**Kick-off: rolling stand for our small kilns**

Owners of our top-loading pottery and glass kilns need a low rolling metal stand. One person must be able to roll the cold kiln away from the wall, hang a downdraft vent under it, and dry ware beneath it.

- **Volume:** 1,000 a year.
- **Load:** 120 kg of kiln, furniture and ware on top, 15 kg of drying ware below. Nothing yields at 1.5 times that; the top sags 2 mm at most.
- **Kiln:** its flat steel floor pan sits on a 457 mm (18 in) square top and overhangs it all round. Nothing may stand above the top, which is 275 to 350 mm off the floor.
- **Vent:** a cup with a 102 mm body, a flange 120 to 140 mm across and a raised rim up to 115 mm across; flange and rim together are 4 to 8 mm high. The rim must seal on the kiln's floor. The cup goes in and out without tools with the kiln in place, and a 20 N tug on its hose must not unseat it. Keep 160 mm free below the kiln's floor for the cup and the bend of its 102 mm hose, which leaves sideways.
- **Duty:** rolled a few times a month on concrete, sometimes against a low door sill; otherwise parked for months. At least two wheels lock by foot. Wheels and levers, swung any way, stay within 600 mm square.
- **Environment:** up to 150 °C under the kiln, with damp fumes. No finish that scorches.
- **Delivery:** 15 kg at most without packing, flat in our stock carton (635 x 508 x 178 mm inside). The buyer assembles it with one screwdriver and one spanner.
- **Cost:** $80 packed, with at most $3,000 of tooling.

We have our own sheet-metal shop (punching, laser, brake, rolling, spot and arc welding, powder coating) and a small machine shop. Local firms supply castings, tube, plating, springs, turned parts, plastics and hardware.

# The design

**What the kiln does to the stand**

1. **Loads.** I size for 1335 N (136 kg) on top and 200 N below, a little over the brief. A stiff kiln floor bears on the top's rim; one that gives presses on the middle. Both cases count. On a level floor each wheel carries (136 + 20 + 14) / 4 = 43 kg. On an uneven one, two diagonal wheels may carry nearly everything, 85 kg each.

2. **A frame that comes apart.** A welded frame 311 mm tall cannot enter a carton 178 mm deep. Four legs with separate tie bars would fit, but the ware needs a shelf anyway, and a flanged shelf is a tie. So there are two folded pans, deck and shelf, and four bolted legs.

3. **Heights.** The casters take 63.5 mm. The shelf's 48 mm flanges must clear the legs' feet below them, so its top stands at 126 mm. The deck stands at 311 mm, leaving 185 mm above the shelf. A deck at the brief's lower limit would leave 275 - 126 = 149 mm, too little for the vent. The side opening is 137 mm high, enough for a 102 mm hose.

**A top that suits stiff and soft kiln floors**

4. **The rim.** The deck is 1.9 mm zinc-coated steel with four flanges 48 mm deep. If the front and rear flanges take everything, each carries 667 N over the 344 mm between its inner screws: 667 x 344 / 8 = 28,700 N mm. Over 1.9 x 48² / 6 = 730 mm³ that is 39 MPa. I take 220 MPa as the sheet's yield, though DX51D, the grade in the model, does not guarantee it.

5. **The middle.** Under an even load the bare sheet would sag about 0.0041 x 0.0064 x 457⁴ / 129,000 = 9 mm, somewhat less once it pulls taut. A deck of about 3 mm would cure that but add some 2.2 kg, taking the stand past 15 kg. Two angle bearers in 1.52 mm sheet weigh about 0.42 kg together, so I use those.

6. **Three thicknesses.** The legs need 2.66 mm. The same sheet in both pans would add about 4 kg and make 17.6 kg. The shelf carries little, so it is 1.52 mm.

**Corners that must not rack**

7. **Legs.** Each is an angle 246 mm tall. Its 74 mm front wing lies outside the pan's front or rear flange and takes two screws per pan. Its side wing has two straight tabs that reach behind the side flanges, with one screw each. Screws on two faces at two levels resist racking both ways. If one screw per leg carried the deck, its bearing stress would be 334 / (6.35 x 1.9) = 28 MPa. The legs end 1.5 mm below the deck's top. The two holes' play totals 1.15 mm, so a leg cannot rise into the kiln's floor.

8. **Feet.** The wheel can stand 51 mm in from the side wing. On a single flap with a 73 mm root, a quarter of the full 1668 N gives 417 x 51 / (73 x 2.66² / 6) = 247 MPa, past yield. So a flap folds in from each wing, and the caster's four screws clamp the two together. A welded foot plate would add a weld at every corner.

9. **Casters.** I buy 51 mm iron-wheel swivel casters rated at 68 kg. Iron does not take a flat while parked. All four have foot brakes, so two are in reach whichever side faces the wall. The 600 mm floor limit lets them stand near the corners, for a wide base.

**A vent cup that seals without tools**

10. **Sprung fork.** Screwing the cup on would mean tools under a loaded kiln. Fixed rails would hold it but not press its rim on the kiln's floor. A flat fork on three springs does both: pull it down, slide the cup in, let go. The slot is 104 mm wide and its closed end is round, so the 102 mm body centres itself with 1 mm to spare all round. In a 110 mm slot, a cup with a 120 mm flange could slide aside until only 1 mm lay on one arm; here at least 60 - 1 - 52 = 7 mm stays on each. The deck's opening is 130 mm, clear of the 115 mm rim. The springs give 47 N at rest and 89 N at the full 10 mm of travel (3 x 1.41 N/mm x 11 and 21 mm).

11. **Travel nobody sets.** The fork slides on the 7 mm necks of three shouldered spacers, each clamped to the deck by a lock nut. The spacer's lengths fix travel and preload. Flush clinch studs keep the deck's top clear.

12. **Heat and fumes.** Coated sheet stays unpainted, because paint could scorch. The lock nuts are all-metal and the springs stainless.

**Making 1,000 a year without dies**

The tooling budget rules out press dies, so the sheet parts are laser cut and folded on the brake.

- **Deck and shelf (1,000 each):** four folds. They share flange depth and screw pattern; notched corners make room for the legs.
- **Legs (2,000 of each hand):** flaps first, corner last. The upper flap is bent 1.5° past square so that it passes over the lower one as the corner closes; the caster screws draw it flat. Foot holes are 8 mm, because they must line up across three bends.
- **Bearers (2,000):** one fold, then eight spot welds each to the deck.
- **Vent fork (1,000):** one brake stroke turns both toes.
- **Spacers (3,000):** turned from free-cutting bar and zinc plated.
- **Springs (3,000):** coiled from 1.1 mm stainless wire.
- **Bought:** 4,000 casters; 40,000 each of one 1/4-20 x 5/8 in screw and one serrated flange nut; 3,000 M5 x 40 studs and lock nuts.

**Assembly**

*Factory*
1. Weld the bearers under the deck and clinch in the studs.
2. Fit the fork, spacers (neck first), springs and lock nuts; tighten to 3 N m.

*Buyer*
1. Bolt a caster under each foot, starting with the two screws farthest from the upper flap's bend.
2. Lay the deck upside down. Slide on the two front legs, then the shelf, then the rear legs. Screws go in from outside, finger tight.
3. Stand it on a flat floor, square it and tighten everything.
4. Set the kiln on, slide in the cup and push on the hose.

**Check against the brief**

- **Strength at 1.5 times load:** to be tested. The highest stress I expect in the deck is at the bearers' last spot welds, about 147 MPa at 1335 N, or 195 MPa at 1.5 x 120 kg. That is close enough to 220 MPa that the sheet must be changed to a grade that guarantees it, such as S220GD. The pans' corner notches and the legs are also unproven, above all when two diagonal wheels carry the load. That puts (1.5 x 135 + 14) / 2 = 108 kg on a wheel, two and a half times the load in point 8. Notches and feet must be calculated for it before release, and thickened if they would yield.
- **Sag, 2 mm:** to be tested. I estimate 0.1 mm at the rim and 0.9 mm in the middle.
- **Ware, 15 kg:** to be tested with the strength load.
- **Top:** met; 457 mm square, 311 mm high, nothing above it.
- **Vent fit:** met for flanges of 120 to 140 mm, with 141 mm between the necks, 10 mm of travel for 8 mm of cup, and at least 7 mm of the smallest flange on each arm. The slot does not adjust, so it suits a 102 mm body only.
- **Vent space, 160 mm:** met, 185 mm. The side opening is only 137 mm high, so the cup goes in before its hose.
- **Seal:** to be tested. On a flange wider than the 130 mm opening, the rim must stand more than the deck's 1.9 mm above the flange to reach the kiln. The cups' rim heights must still be confirmed; a lower rim would need an opening wider than its flange, and the rear stud moved back.
- **Hose tug, 20 N:** to be tested. The lowest cup gets 55 N, so 2 x 0.25 x 55 = 28 N with an assumed friction of 0.25.
- **Locking wheels:** met, four. The swivels stay free, so a locked stand can still shuffle about its 22 mm trail.
- **Rolling by one person:** to be tested.
- **Door sill:** to be tested; the doubts are the shelf's corner notches and the wheels' rating.
- **Wheel rating:** missed. On a level floor four wheels carry (120 + 15 + 14) / 4 = 37 kg each at the brief's load, against 68 kg. Rocking on two, with 75 kg each, would exceed the rating, and concrete is seldom level enough to prevent it. Before release, the casters must be changed for ones rated for at least the 85 kg of point 1, which may cost more or need a larger plate and foot. Still to be worked out are which braked caster of that rating stands about 63.5 mm high, what it costs, and whether its plate fits the foot and its levers the 600 mm square.
- **600 mm square:** met, about 512 x 496 mm with levers.
- **Heat and fumes:** to be tested. Cut edges rely on the zinc beside them.
- **Mass, 15 kg:** met, 13.6 kg.
- **Carton:** met; two pans and a leg on its side stack to 48 + 48 + 74 = 170 mm of 178, which leaves little padding.
- **Tools:** met, one screwdriver and one spanner. Changing a caster later may mean removing the two shelf screws above it.
- **Cost and tooling:** not costed. Die-free sheet parts, one frame screw and matching pans serve them, but both sums need suppliers' prices and our shop's times before release.

The model still has DX51D sheet and the casters rated at 68 kg; those two changes are not in it yet.

design.py (build123d, millimetres) builds the pieces and their assembly, and ends with product, the parts list, where each made piece names the folder of its shop programs. Its other words: bodies: what moves as one, the first standing still; joins: how the copies of a body hold; joints: a tree, each at 0 in the pose drawn; stops: copies that meet at the end of a range; rolls: how it runs on the floor; springs: their two ends; order: each copy with the way it comes from, and how far; show: about six seconds of the product at work; along: threaded on before the wire is fixed; carries: the load of its use; yearly: how many are made in a year; spec: the ratings, loads, sizes and flows of such a product.

FILE: design.py
"""Rolling kiln stand: two folded pans, four bolted legs, four braked casters and a sprung bracket for a vent."""

from math import cos, radians, sin

from build123d import *


# Zinc-coated sheet; every inside radius is one thickness
DECK_T = 1.9  # 14 gauge
SHELF_T = 1.52  # 16 gauge
LEG_T = 2.66  # 12 gauge
BEARER_T = SHELF_T
BRACKET_T = DECK_T
RELIEF = 3  # width of a corner relief
CORNER_R = 3
BOLT_HOLE = 7.5  # for 1/4-20 screws; the play takes up the bends' tolerance

# Deck and shelf
SIZE = 457  # 18 in
HALF = SIZE / 2
TAB_X = HALF - DECK_T  # inside of the side flanges, where the legs' tabs lie
DECK_Z = 311
SHELF_Z = 126
FLANGE = 48
FRONT_FLANGE_END = 221  # from the middle; the corners are notched for the legs
SIDE_FLANGE_END = 153
NOTCH_R = 3.5
FRONT_BOLTS_X = (172, 211)
SIDE_BOLT_Y = 138
BOLT_DROP = 25  # below the pan's top
VENT_D = 130
VENT_HOLE = 5  # the size that an M5 clinch stud takes; those left open are for vents that screw on
VENT_HOLES_X, VENT_HOLES_Y = (33, 58), 74

# Vent bracket: a fork that three springs press up. It takes a downdraft vent's cup of 102 mm (4 in) by its flange,
# 120 to 140 wide, and lifts the cup's rim through the opening against the kiln's floor; the cup is sold apart
SLOT_W = 104  # close round the cup's body, so that the cup centres itself
BRACKET_HALF = 86  # from the middle of the opening to the sides and the back
BRACKET_R = 8
BRACKET_HOLE = 8  # lets it tilt on the spacers' necks as the flange goes in
BRACKET_TRAVEL = 10  # room for flange, rim and gasket to pass under the deck
TOE_X, TOE_L, TOE_ANGLE = 55, 22, 30  # the arms' ends are turned down to lead the flange in
STUDS = [(VENT_HOLES_X[0], side * VENT_HOLES_Y) for side in (-1, 1)] + [(-VENT_HOLES_Y, 0)]  # the third stands behind the flange
STUD_D, STUD_PITCH, STUD_L = 5, 0.8, 40
LOCK_NUT_AF, LOCK_NUT_H, LOCK_NUT_FLANGE_D = 8, 6.2, 11.8  # DIN 6927
SPRING_D, SPRING_WIRE, SPRING_COILS = 12, 1.1, 7
SPRING_FREE, SPRING_L = 39, 28  # 16 N each as fitted, 30 N at full travel
SPACER_D, SPACER_CHAMFER = 9.2, 0.3  # a shoulder sleeve: it guides the spring, and its shoulder ends the travel
SPACER_BORE = 5.3  # plain, close clearance for M5
NECK_D = 7  # passes through the bracket; the lock nut clamps it against the deck, at 3 N m
NECK_L = BRACKET_T + BRACKET_TRAVEL
SPACER_L = BRACKET_T + SPRING_L

# Bearers: two angles, spot welded under the deck
BEARER_X = 222  # they end short of the flanges and of the legs' tabs
BEARER_WEB_Y, BEARER_TOP_Y = 94, 113  # the web, and the free edge of the top
BEARER_DROP = 25  # the web's lower edge, below the deck's top

# Legs: the front wing lies on the front flanges; the side wing's two tabs run straight on behind the side flanges
FRONT_WING, SIDE_WING = 74, 76
LEG_DROP = 1.5  # keeps the legs under the kiln's floor whatever the holes' play
LEG_X, LEG_Y = TAB_X, HALF + LEG_T  # outer corner
TAB_END = 106  # from the corner
TAB_HEIGHT = 38
RELIEF_END = SIDE_WING - 6

# Foot: a flap folds in from each wing, and the caster's screws clamp the two into one seat
FOOT_W, FOOT_L = 55, 80  # along the front wing and the side wing
FLAP_START, FLAP_NOTCH_H = 7, 10  # the relief between the flaps, at the corner
UPPER_FLAP_Z = LEG_T + 0.1  # the front wing's flap lies on the side wing's
FLAP_FREE = 1.5  # degrees that it is bent past square, to pass over the other as the corner closes; the screws draw it flat
TAPER_START = 12  # the upper flap keeps the wing's width as far as the die reaches
FOOT_T = UPPER_FLAP_Z + LEG_T
FOOT_HOLE = 8  # wide enough for the two flaps' holes to line up across three bends

# Casters, bought: a usual 2 in iron-wheel caster with a 1 7/8 x 2 5/8 in top plate
CASTER_H = 63.5
CASTER_X, CASTER_Y = 196, 188
PLATE_W, PLATE_L, PLATE_T = 48, 67, 2.3
PLATE_HOLES = (25.4, 54)  # the standard 1 x 2 1/8 in pattern
PLATE_HOLE = 7.1
RACE_D, RACE_H = 34, 3.5
KINGPIN_D = 9
CROWN_H = 4.5
FORK_T = 2
FORK_GAP = 24  # between its legs
FORK_EYE_R = 7.5
TRAIL = 22
AXLE_D = 6.35
AXLE_HEAD_D = 10
WHEEL_D, WHEEL_W = 51, 22
RIM_T, HUB_D, WEB_RECESS = 4.5, 15, 2
WHEEL_HOLES, WHEEL_HOLE_D, WHEEL_HOLE_R = 6, 9, 16
LEVER_R, LEVER_W, LEVER_HUB_R, LEVER_T = 31, 8, 12, 2
PAD_L, PAD_W = 9, 13
LEVER_TILT = 20  # each way from level: trailing pad up is free, down is locked
LUG_L, LUG_W, LUG_R, LUG_ANGLE = 6, 3, 10, 125  # the lever's stop on the fork
PLAY = 0.1
SWIVELS = (22, 8, 8, -4)  # how each caster trails, from +x

# Screws and nuts: 1/4-20 UNC
BOLT_D, BOLT_PITCH = 6.35, 1.27
HEAD_D, HEAD_H = 12, 4.4
SCREW_L = 15.9  # 5/8 in
NUT_AF, NUT_H, NUT_FLANGE_D, NUT_FLANGE_H = 11.1, 6, 15, 1.1

LEG_H = DECK_Z - LEG_DROP - CASTER_H
BOLTS_Z = [top - BOLT_DROP - CASTER_H for top in (SHELF_Z, DECK_Z)]  # above the leg's foot
TABS = [(z - TAB_HEIGHT / 2, z + TAB_HEIGHT / 2) for z in BOLTS_Z]
BRACKET_Z = DECK_Z - DECK_T
SPRING_Z = BRACKET_Z - BRACKET_T - SPRING_L  # its lower end, on the lock nut
AXLE_Z = WHEEL_D / 2 - CASTER_H
CROWN_Z = -PLATE_T - RACE_H
FORK_Y = FORK_GAP / 2 + FORK_T
LEVER_Y = FORK_Y + 1.5  # on the fork's cam boss
FOOT_HOLES = [(LEG_X - CASTER_X + i * PLATE_HOLES[0] / 2, LEG_Y - CASTER_Y + j * PLATE_HOLES[1] / 2)
              for i in (-1, 1) for j in (-1, 1)]  # in from the side wing and from the front wing
CORNERS = ((1, -1), (1, 1), (-1, 1), (-1, -1))  # front right, rear right, rear left, front left
DECK_HOLES = [(i * x, j * VENT_HOLES_Y) for i, j in CORNERS for x in VENT_HOLES_X] + STUDS[-1:]
UP = (Align.CENTER, Align.CENTER, Align.MIN)
DOWN = (Align.CENTER, Align.CENTER, Align.MAX)


def folded(*middle_line, t):
    """Section of a sheet that is bent along these points."""
    with BuildSketch(mode=Mode.PRIVATE) as section:
        with BuildLine():
            FilletPolyline(*middle_line, radius=1.5 * t)
        trace(line_width=t)
    return section.sketch


def through_edges(piece, t):
    """The edges that run through the sheet's thickness."""
    return piece.edges().filter_by(lambda e: abs(e.length - t) < 0.01)


def pan(t):
    """Deck and shelf share this pan. Origin: the middle of its top face."""
    with BuildPart() as sheet:
        for plane, mid, end in ((Plane.YZ, HALF - t / 2, FRONT_FLANGE_END), (Plane.XZ, TAB_X + t / 2, SIDE_FLANGE_END)):
            with BuildSketch(plane):
                add(folded((-mid, -FLANGE), (-mid, -t / 2), (mid, -t / 2), (mid, -FLANGE), t=t))
            extrude(amount=end, both=True)
        across = through_edges(sheet, t)
        fillet(across.group_by(Axis.Z)[0], CORNER_R)
        fillet(across.filter_by(Axis.Z).filter_by(lambda e: abs(e.center().Y) < SIDE_FLANGE_END + t), NOTCH_R)
        with BuildSketch(Plane.XZ):
            with Locations([(side * x, -BOLT_DROP) for x in FRONT_BOLTS_X for side in (-1, 1)]):
                Circle(BOLT_HOLE / 2)
        with BuildSketch(Plane.YZ):
            with Locations([(side * SIDE_BOLT_Y, -BOLT_DROP) for side in (-1, 1)]):
                Circle(BOLT_HOLE / 2)
        extrude(amount=HALF, both=True, mode=Mode.SUBTRACT)
    return sheet.part


def make_shelf():
    return pan(SHELF_T)


def make_deck():
    with BuildPart() as deck:
        add(pan(DECK_T))
        Hole(VENT_D / 2)
        with Locations(DECK_HOLES):
            Hole(VENT_HOLE / 2)
    return deck.part


def make_vent_bracket():
    """Origin: the middle of the opening, on the deck's underside. The cup slides in from +x."""
    m, slope = -BRACKET_T / 2, radians(TOE_ANGLE)
    with BuildPart() as bracket:
        with BuildSketch(Plane.XZ):
            add(folded((-BRACKET_HALF, m), (TOE_X, m), (TOE_X + TOE_L * cos(slope), m - TOE_L * sin(slope)), t=BRACKET_T))
        extrude(amount=BRACKET_HALF, both=True)
        with BuildSketch():  # the slot; its round end seats the cup's body under the middle of the opening
            with Locations((-SLOT_W / 2, 0)):
                SlotOverall(3 * SLOT_W, SLOT_W, align=(Align.MIN, Align.CENTER))
        extrude(amount=TOE_L, both=True, mode=Mode.SUBTRACT)
        fillet(through_edges(bracket, BRACKET_T).filter_by(lambda e: abs(e.center().X) > TOE_X), BRACKET_R)
        with Locations(STUDS):
            Hole(BRACKET_HOLE / 2)
    return bracket.part


def tube(outside, bore, length):
    with BuildPart() as sleeve:
        Cylinder(outside / 2, length, align=UP)
        Hole(bore / 2)
    return sleeve.part


def make_spring():
    return tube(SPRING_D, SPRING_D - 2 * SPRING_WIRE, SPRING_L)


def make_spacer():
    """Origin: the face that the lock nut seats on."""
    with BuildPart() as spacer:
        Cylinder(SPACER_D / 2, SPACER_L - NECK_L, align=UP)
        chamfer(spacer.edges().sort_by(Axis.Z)[0], SPACER_CHAMFER)
        Cylinder(NECK_D / 2, SPACER_L, align=UP)
        Hole(SPACER_BORE / 2)
    return spacer.part


def make_bearer():
    """Origin: the middle of the deck's top face."""
    web, top = BEARER_WEB_Y + BEARER_T / 2, -DECK_T - BEARER_T / 2
    with BuildPart() as bearer:
        with BuildSketch(Plane.YZ):
            add(folded((BEARER_TOP_Y, top), (web, top), (web, -BEARER_DROP), t=BEARER_T))
        extrude(amount=BEARER_X, both=True)
        fillet(through_edges(bearer, BEARER_T), CORNER_R)
    return bearer.part


def make_right_leg():
    """Origin: the outer corner, under the foot. The front wing runs to -x, the side wing to +y."""
    m = LEG_T / 2
    with BuildPart() as leg:
        with BuildSketch(Plane.XY.offset(LEG_H)):  # the angle
            add(folded((-FRONT_WING, m), (-m, m), (-m, SIDE_WING), t=LEG_T))
        extrude(amount=FLAP_NOTCH_H - LEG_H)
        with BuildSketch(Plane.YZ):  # the tabs
            with Locations([(SIDE_WING, z) for z in BOLTS_Z]):
                Rectangle(TAB_END - SIDE_WING, TAB_HEIGHT, align=(Align.MIN, Align.CENTER))
        extrude(amount=-LEG_T)
        with BuildSketch(Plane.XZ.offset(-FOOT_L)):  # the lower flap
            add(folded((-m, TABS[0][0]), (-m, m), (-FOOT_W, m), t=LEG_T))
        extrude(amount=FOOT_L - FLAP_START)
        with BuildSketch(Plane.YZ.offset(-FRONT_WING)):  # the upper flap
            add(folded((m, FLAP_NOTCH_H), (m, UPPER_FLAP_Z + m), (FOOT_L, UPPER_FLAP_Z + m), t=LEG_T))
        extrude(amount=FRONT_WING - FLAP_START)
        with BuildSketch():  # it narrows to the caster's plate
            Polygon((-FRONT_WING, TAPER_START), (-FOOT_W, FOOT_L), (-FRONT_WING, FOOT_L), align=None)
        extrude(amount=FOOT_T, mode=Mode.SUBTRACT)
        with BuildSketch(Plane.YZ):  # reliefs at the tabs' roots
            with Locations((RELIEF_END, TABS[0][1] + RELIEF / 2), (RELIEF_END, TABS[1][0] - RELIEF / 2)):
                SlotOverall(SIDE_WING, RELIEF, align=(Align.MIN, Align.CENTER))
        extrude(amount=-LEG_T, mode=Mode.SUBTRACT)
        across = through_edges(leg, LEG_T)
        flap_corners, tab_corners = across.filter_by(Axis.Z), across.group_by(Axis.Y)[-1]
        fillet(flap_corners + tab_corners + across.filter_by(Axis.Y).group_by(Axis.Z)[-1], CORNER_R)
        flap_roots = through_edges(leg, LEG_T).filter_by_position(Axis.Z, FLAP_NOTCH_H, TABS[0][0]).filter_by_position(Axis.Y, 0, FOOT_L)
        fillet(flap_roots, RELIEF / 2)
        with BuildSketch(Plane.XZ):
            with Locations([(x - LEG_X, z) for x in FRONT_BOLTS_X for z in BOLTS_Z]):
                Circle(BOLT_HOLE / 2)
        with BuildSketch(Plane.YZ):
            with Locations([(LEG_Y - SIDE_BOLT_Y, z) for z in BOLTS_Z]):
                Circle(BOLT_HOLE / 2)
        extrude(amount=LEG_T, both=True, mode=Mode.SUBTRACT)
        with Locations([(-x, y) for x, y in FOOT_HOLES]):
            Hole(FOOT_HOLE / 2, FOOT_T)
    return leg.part


def make_left_leg():
    return mirror(make_right_leg(), Plane.YZ)


# The caster's pieces share one origin, the middle of the plate's top. The wheel trails at +x.
AXLE = Plane((TRAIL, 0, AXLE_Z), x_dir=(1, 0, 0), z_dir=(0, -1, 0))


def make_caster_plate():
    with BuildPart() as plate:
        with BuildSketch():
            RectangleRounded(PLATE_W, PLATE_L, 6)
            with GridLocations(*PLATE_HOLES, 2, 2):
                Circle(PLATE_HOLE / 2, mode=Mode.SUBTRACT)
        extrude(amount=-PLATE_T)
        with Locations((0, 0, CROWN_Z)):  # upper ball race, drawn solid
            Cone(RACE_D / 2 - 3, RACE_D / 2 - 1, RACE_H, align=UP)
            Cylinder(KINGPIN_D / 2, CROWN_H + PLAY, align=DOWN)
        with Locations((0, 0, CROWN_Z - CROWN_H - PLAY)):  # lower race, riveted to the kingpin
            Cone(KINGPIN_D / 2, KINGPIN_D, 2, align=DOWN)
    return plate.part


def make_caster_fork():
    y, top = FORK_Y - FORK_T / 2, CROWN_Z - CROWN_H + FORK_T / 2
    with BuildPart() as fork:
        with BuildSketch(Plane.YZ):
            add(folded((-y, -CASTER_H), (-y, top), (y, top), (y, -CASTER_H), t=FORK_T))
        extrude(amount=WHEEL_D, both=True)
        with BuildSketch(Plane.XZ):  # the legs sweep back to the axle
            with Locations((-RACE_D / 2 + 6, top - 4), (RACE_D / 2 - 6, top - 4)):
                Circle(6)
            with Locations((TRAIL, AXLE_Z)):
                Circle(FORK_EYE_R)
            make_hull()
        extrude(amount=FORK_Y, both=True, mode=Mode.INTERSECT)
        with Locations((0, 0, CROWN_Z)):  # crown
            Cylinder(RACE_D / 2, CROWN_H, align=DOWN)
        fillet(fork.edges().group_by(Axis.Z)[-1], 2)
        Hole(KINGPIN_D / 2 + PLAY)
        with BuildSketch(AXLE.offset(FORK_Y)):  # riveted axle
            Circle(AXLE_D / 2)
        extrude(amount=-FORK_Y - LEVER_Y - LEVER_T)
        with Locations(AXLE.offset(FORK_Y)):
            Cone(AXLE_HEAD_D / 2, AXLE_D / 2, 2, align=UP)
        with Locations(AXLE.offset(-LEVER_Y - LEVER_T)):
            Cone(AXLE_D / 2, AXLE_HEAD_D / 2, 2, align=DOWN)
        with Locations(AXLE.offset(-FORK_Y)):  # cam boss and stop lug
            Cylinder(FORK_EYE_R - 1, LEVER_Y - FORK_Y, align=DOWN)
            with PolarLocations(LUG_R, 1, LUG_ANGLE):
                Box(LUG_L, LUG_W, LEVER_Y - FORK_Y + LEVER_T, align=DOWN)
    return fork.part


def make_caster_wheel():
    with BuildPart() as wheel:
        with Locations(AXLE):
            Cylinder(WHEEL_D / 2, WHEEL_W)
        fillet(wheel.edges().filter_by(GeomType.CIRCLE), 1.5)
        with BuildSketch(AXLE.offset(WHEEL_W / 2), AXLE.offset(-WHEEL_W / 2)):
            Circle(WHEEL_D / 2 - RIM_T)
        extrude(amount=WEB_RECESS, both=True, mode=Mode.SUBTRACT)
        with Locations(AXLE):
            Cylinder(HUB_D / 2, FORK_GAP - 4 * PLAY)
            Hole(AXLE_D / 2 + PLAY)
            with PolarLocations(WHEEL_HOLE_R, WHEEL_HOLES, 10):
                Hole(WHEEL_HOLE_D / 2)
    return wheel.part


def make_caster_brake():
    """A rocker on the axle."""
    with BuildPart() as rocker:  # its ramps, which pinch the hub and hold it set, are left undrawn
        with BuildSketch(AXLE.offset(-LEVER_Y)):
            Circle(LEVER_HUB_R)
            Rectangle(2 * LEVER_R, LEVER_W, rotation=LEVER_TILT)
            Circle(AXLE_D / 2 + PLAY, mode=Mode.SUBTRACT)
        extrude(amount=-LEVER_T)
        with BuildSketch(AXLE.offset(-LEVER_Y)):  # the notch whose ends meet the lug
            with PolarLocations(LUG_R, 2, LUG_ANGLE, 2 * LEVER_TILT, endpoint=True):
                Rectangle(LUG_L + 1, LUG_W)
            make_hull()
        extrude(amount=-LEVER_T, mode=Mode.SUBTRACT)
        with BuildSketch(AXLE.offset(-LEVER_Y)):  # two pads for the foot
            with Locations(Rot(Z=LEVER_TILT)):
                with Locations([(end * (LEVER_R - PAD_L / 2), (LEVER_W - LEVER_T) / 2) for end in (-1, 1)]):
                    Rectangle(PAD_L, LEVER_T)
        extrude(amount=-PAD_W)
        fillet(rocker.faces().group_by(Axis.Y)[-1].edges().filter_by(lambda e: e.length < PAD_L / 2), CORNER_R)
    return rocker.part


def make_screw():
    """Round head with a cross recess; the head bears on z = 0."""
    with BuildPart() as screw:
        with BuildSketch(Plane.XZ):
            Ellipse(HEAD_D / 2, HEAD_H)
            Rectangle(HEAD_D, HEAD_D, align=Align.MIN, mode=Mode.INTERSECT)
        revolve(axis=Axis.Z)
        with BuildSketch(Plane.XY.offset(HEAD_H)):
            Rectangle(6.4, 1.4)
            Rectangle(1.4, 6.4)
        extrude(amount=-3, mode=Mode.SUBTRACT)
        Cylinder(BOLT_D / 2, SCREW_L, align=DOWN)
        chamfer(screw.edges().sort_by(Axis.Z)[0], BOLT_PITCH / 2)
    return screw.part


def make_nut(d, across_flats, height, flange_d):
    with BuildPart() as nut:
        with BuildSketch():
            RegularPolygon(across_flats / 2, 6, major_radius=False)
        extrude(amount=height)
        Cylinder(flange_d / 2, NUT_FLANGE_H, align=UP)
        Hole(d / 2)
    return nut.part


def make_stud():
    """Self-clinching; its head lies flush with the sheet, on z = 0."""
    with BuildPart() as stud:
        Cylinder(STUD_D / 2, STUD_L, align=UP)
        chamfer(stud.edges().sort_by(Axis.Z)[-1], 0.75 * STUD_PITCH)
    return stud.part


def pan_bolts(top, t):
    """Seat and grip of one pan's twelve screws, corner by corner. The head bears on the seat, whose z points outward."""
    seats = []
    for i, j in CORNERS:
        seats += [Plane((i * x, j * LEG_Y, top - BOLT_DROP), z_dir=(0, j, 0)) for x in FRONT_BOLTS_X]
        seats += [Plane((i * (TAB_X + t), j * SIDE_BOLT_Y, top - BOLT_DROP), z_dir=(i, 0, 0))]
    return [(seat.location, LEG_T + t) for seat in seats]


PLATES = [Pos(i * CASTER_X, j * CASTER_Y, CASTER_H) for i, j in CORNERS]
FORKS = [plate * Rot(Z=angle) for plate, angle in zip(PLATES, SWIVELS)]
FRAME_BOLTS = pan_bolts(SHELF_Z, SHELF_T) + pan_bolts(DECK_Z, DECK_T)
BOLTS = FRAME_BOLTS + [(plate * hole * Pos(0, 0, -PLATE_T) * Rot(X=180), PLATE_T + FOOT_T)
                       for plate in PLATES for hole in GridLocations(*PLATE_HOLES, 2, 2)]

if __name__ == "__main__":
    right_leg, left_leg, bearer = make_right_leg(), make_left_leg(), make_bearer()
    stud, spring, spacer = make_stud(), make_spring(), make_spacer()
    lock_nut = make_nut(STUD_D, LOCK_NUT_AF, LOCK_NUT_H, LOCK_NUT_FLANGE_D)
    plate, fork, wheel, brake = make_caster_plate(), make_caster_fork(), make_caster_wheel(), make_caster_brake()
    screw, nut = make_screw(), make_nut(BOLT_D, NUT_AF, NUT_H, NUT_FLANGE_D)
    assembly = Compound(children=[
        Pos(0, 0, SHELF_Z) * make_shelf(),  # Shelf-1
        Pos(0, 0, DECK_Z) * make_deck(),  # Deck-1
        Pos(0, 0, BRACKET_Z) * make_vent_bracket(),  # Vent bracket-1
        *[Pos(x, y, DECK_Z) * Rot(X=180) * stud for x, y in STUDS],  # Stud
        *[Pos(x, y, SPRING_Z) * spring for x, y in STUDS],  # Spring
        *[Pos(x, y, SPRING_Z) * spacer for x, y in STUDS],  # Spacer
        *[Pos(x, y, SPRING_Z) * Rot(X=180) * lock_nut for x, y in STUDS],  # Lock nut
        *[Pos(0, 0, DECK_Z) * Rot(Z=a) * bearer for a in (0, 180)],  # Bearer
        *[Rot(Z=a) * Pos(LEG_X, -LEG_Y, CASTER_H) * right_leg for a in (0, 180)],  # Right leg
        *[Rot(Z=a) * Pos(-LEG_X, -LEG_Y, CASTER_H) * left_leg for a in (180, 0)],  # Left leg
        *[place * plate for place in PLATES],  # Caster plate
        *[place * fork for place in FORKS],  # Caster fork
        *[place * wheel for place in FORKS],  # Caster wheel
        *[place * brake for place in FORKS],  # Caster brake
        *[seat * screw for seat, _ in BOLTS],  # Screw
        *[seat * Pos(0, 0, -grip) * Rot(X=180) * nut for seat, grip in BOLTS],  # Flange nut
    ])

STEEL = {"material": "galvanised steel DX51D", "finish": "galvanised steel"}
PLATED = {"material": "steel", "finish": "zinc steel"}
CASTER = {"bought": "swivel caster with side brake, 51 x 22 iron wheel, plate 67 x 48, 68 kg", **PLATED}
THREAD = {"d": BOLT_D, "pitch": BOLT_PITCH, "from": [0, 0, 0]}
STUD_THREAD = {"male": False, "d": STUD_D, "pitch": STUD_PITCH, "from": [0, 0, 0]}
LEGS = ("Right leg-1", "Left leg-1", "Right leg-2", "Left leg-2")
EACH = (1, 2, 3, 4)

EACH_STUD = (1, 2, 3)
KILN_LOAD = 1335  # N: kiln, furniture and ware, 136 kg
SHELF_LOAD = 200  # N: ware that is drying

def caster_joints(n):
    axle = Plane(FORKS[n - 1] * AXLE.location)
    on_axle = {"type": "hinge", "on": f"fork {n}", "at": axle.origin, "axis": -axle.z_dir}
    return [{"name": f"swivel {n}", "type": "hinge", "on": "frame", "moves": f"fork {n}", "at": PLATES[n - 1].position, "axis": [0, 0, 1]},
            {"name": f"wheel {n}", "moves": f"wheel {n}", **on_axle},
            {"name": f"brake {n}", "moves": f"brake {n}", **on_axle, "range": [0, 2 * LEVER_TILT],
             "holds_by": [f"Caster brake-{n}", f"Caster fork-{n}"]}]  # at the end of its range it also locks the wheel


def frame_steps(level, *corners):
    """Each screw goes in from outside, and its nut from inside the pan. level: 0 is the shelf, 1 the deck."""
    steps = []
    for k in corners:
        for n in range(12 * level + 3 * k, 12 * level + 3 * k + 3):
            out = Plane(BOLTS[n][0]).z_dir
            steps += [{"put": [f"Screw-{n + 1}"], "from": out, "travel": 20},
                      {"put": [f"Flange nut-{n + 1}"], "path": [-12 * out, [-90 * CORNERS[k][0], 0, 0], [0, 0, -70]]}]
    return steps


def leg_steps(k):
    """The caster is bolted under the foot; then the leg slides on until its tabs lie behind the flanges."""
    caster = [f"Caster {piece}-{k + 1}" for piece in ("plate", "fork", "wheel", "brake")]
    steps = [{"put": [LEGS[k]]}, {"put": caster, "from": [0, 0, -1], "travel": 30}]
    first = len(FRAME_BOLTS) + 4 * k
    for n in range(first, first + 4):
        aside = 2 * (BOLTS[n][0].position - PLATES[k].position).Y
        steps += [{"put": [f"Screw-{n + 1}"], "path": [[0, 0, -SCREW_L - 0.5], [0, aside, 0]]},
                  {"put": [f"Flange nut-{n + 1}"], "from": [0, 0, 1], "travel": 20}]
    return [{"group": f"leg {k + 1}", "steps": steps},
            {"put": [f"@leg {k + 1}"], "from": [0, CORNERS[k][1], 0], "travel": TAB_END + 10},
            *frame_steps(1, k)]


product = {
    "name": "Rolling kiln stand",
    "yearly": 1000,
    "pieces": {
        "Deck": {"folder": "deck", **STEEL},
        "Shelf": {"folder": "shelf", **STEEL},
        "Right leg": {"folder": "right_leg", **STEEL},
        "Left leg": {"folder": "left_leg", **STEEL},
        "Bearer": {"folder": "bearer", **STEEL},
        "Vent bracket": {"folder": "vent_bracket", **STEEL},
        "Spring": {"folder": "spring", "material": "stainless steel 304", "finish": "stainless steel"},
        "Stud": {"bought": f"STUD M{STUD_D}x{STUD_L}", "finish": "zinc steel"},
        "Spacer": {"folder": "spacer", "material": "free-cutting steel 11SMnPb30", "finish": "zinc steel"},
        "Lock nut": {"bought": "all-metal prevailing torque flange nut M5, DIN 6927, zinc plated", **PLATED,
                     "threads": [{**STUD_THREAD, "to": [0, 0, LOCK_NUT_H]}]},
        "Caster plate": CASTER,
        "Caster fork": CASTER,
        "Caster wheel": {**CASTER, "material": "cast iron", "finish": "steel"},  # bright tumbled iron
        "Caster brake": {**CASTER, "finish": "blackened steel"},
        "Screw": {"bought": "round head Phillips machine screw 1/4-20 UNC x 5/8 in, zinc plated", **PLATED,
                  "threads": [{**THREAD, "male": True, "to": [0, 0, -SCREW_L]}]},
        "Flange nut": {"bought": "serrated flange nut 1/4-20 UNC, zinc plated", **PLATED,
                       "threads": [{**THREAD, "male": False, "to": [0, 0, NUT_H]}]},
    },
    "bodies": {"frame": ["Shelf-1"], "vent bracket": ["Vent bracket-1"],
               **{f"{piece} {n}": [f"Caster {piece}-{n}"] for n in EACH for piece in ("fork", "wheel", "brake")}},
    "joins": [
        *[[f"Bearer-{n}", "Deck-1", "weld"] for n in (1, 2)],  # spot welds at 40, 115, 196 and 215 each side of the middle
        *[[f"Stud-{n}", "Deck-1", "press"] for n in EACH_STUD],  # clinched: the sheet flows into a groove under the head
    ],
    "joints": [
        *[joint for n in EACH for joint in caster_joints(n)],
        {"name": "vent", "type": "slide", "on": "frame", "moves": "vent bracket", "at": [0, 0, BRACKET_Z], "axis": [0, 0, -1],
         "range": [0, BRACKET_TRAVEL]},
    ],
    "stops": [
        *[{"joint": f"brake {n}", "at": at, "between": [f"Caster brake-{n}", f"Caster fork-{n}"]} for n in EACH for at in (0, 2 * LEVER_TILT)],
        {"joint": "vent", "at": 0, "between": ["Vent bracket-1", "Deck-1"]},
        {"joint": "vent", "at": BRACKET_TRAVEL, "between": ["Vent bracket-1", "Spacer-1"]},
    ],
    "springs": [{"copy": f"Spring-{n}", "from": ["frame", [x, y, SPRING_Z]], "to": ["vent bracket", [x, y, SPRING_Z + SPRING_L]]}
                for n, (x, y) in zip(EACH_STUD, STUDS)],
    "rolls": {"along": [-1, 0, 0], "wheels": [[f"wheel {n}", f"Caster wheel-{n}"] for n in EACH]},
    "order": [  # built upside down on the deck, finger tight, then stood up, squared and tightened
        {"put": ["Deck-1"]},
        {"put": ["Bearer-1", "Bearer-2"], "from": [0, 0, -1], "travel": 60},
        {"put": [f"Stud-{n}" for n in EACH_STUD], "from": [0, 0, 1], "travel": 60},
        {"put": ["Vent bracket-1"], "from": [0, 0, -1], "travel": 60},
        *[{"put": [f"{piece}-{n}" for n in EACH_STUD], "from": [0, 0, -1], "travel": 60} for piece in ("Spacer", "Spring", "Lock nut")],
        *leg_steps(0), *leg_steps(3),
        {"put": ["Shelf-1"], "from": [0, 1, 0], "travel": 150},
        *frame_steps(0, 0, 3),
        *leg_steps(1), *leg_steps(2),
        *frame_steps(0, 1, 2),
    ],
    "show": [
        {"move": {f"swivel {n}": -SWIVELS[n - 1] for n in EACH}, "seconds": 0.7},
        {"move": {"roll": 350}, "seconds": 2.5},
        {"move": {f"swivel {n}": -90 - SWIVELS[n - 1] for n in EACH}, "seconds": 1},
        {"move": {f"brake {n}": 2 * LEVER_TILT for n in EACH}, "seconds": 0.8},
        {"move": {"vent": BRACKET_TRAVEL}, "seconds": 0.6},
        {"move": {"vent": 0}, "seconds": 0.4},
    ],
    "carries": [{"on": ["Deck-1"], "newtons": KILN_LOAD}, {"on": ["Shelf-1"], "newtons": SHELF_LOAD}],
    "spec": {"size": [SIZE, 2 * LEG_Y, DECK_Z], "grams": 13600},  # over deck and legs, without screw heads and wheels
}
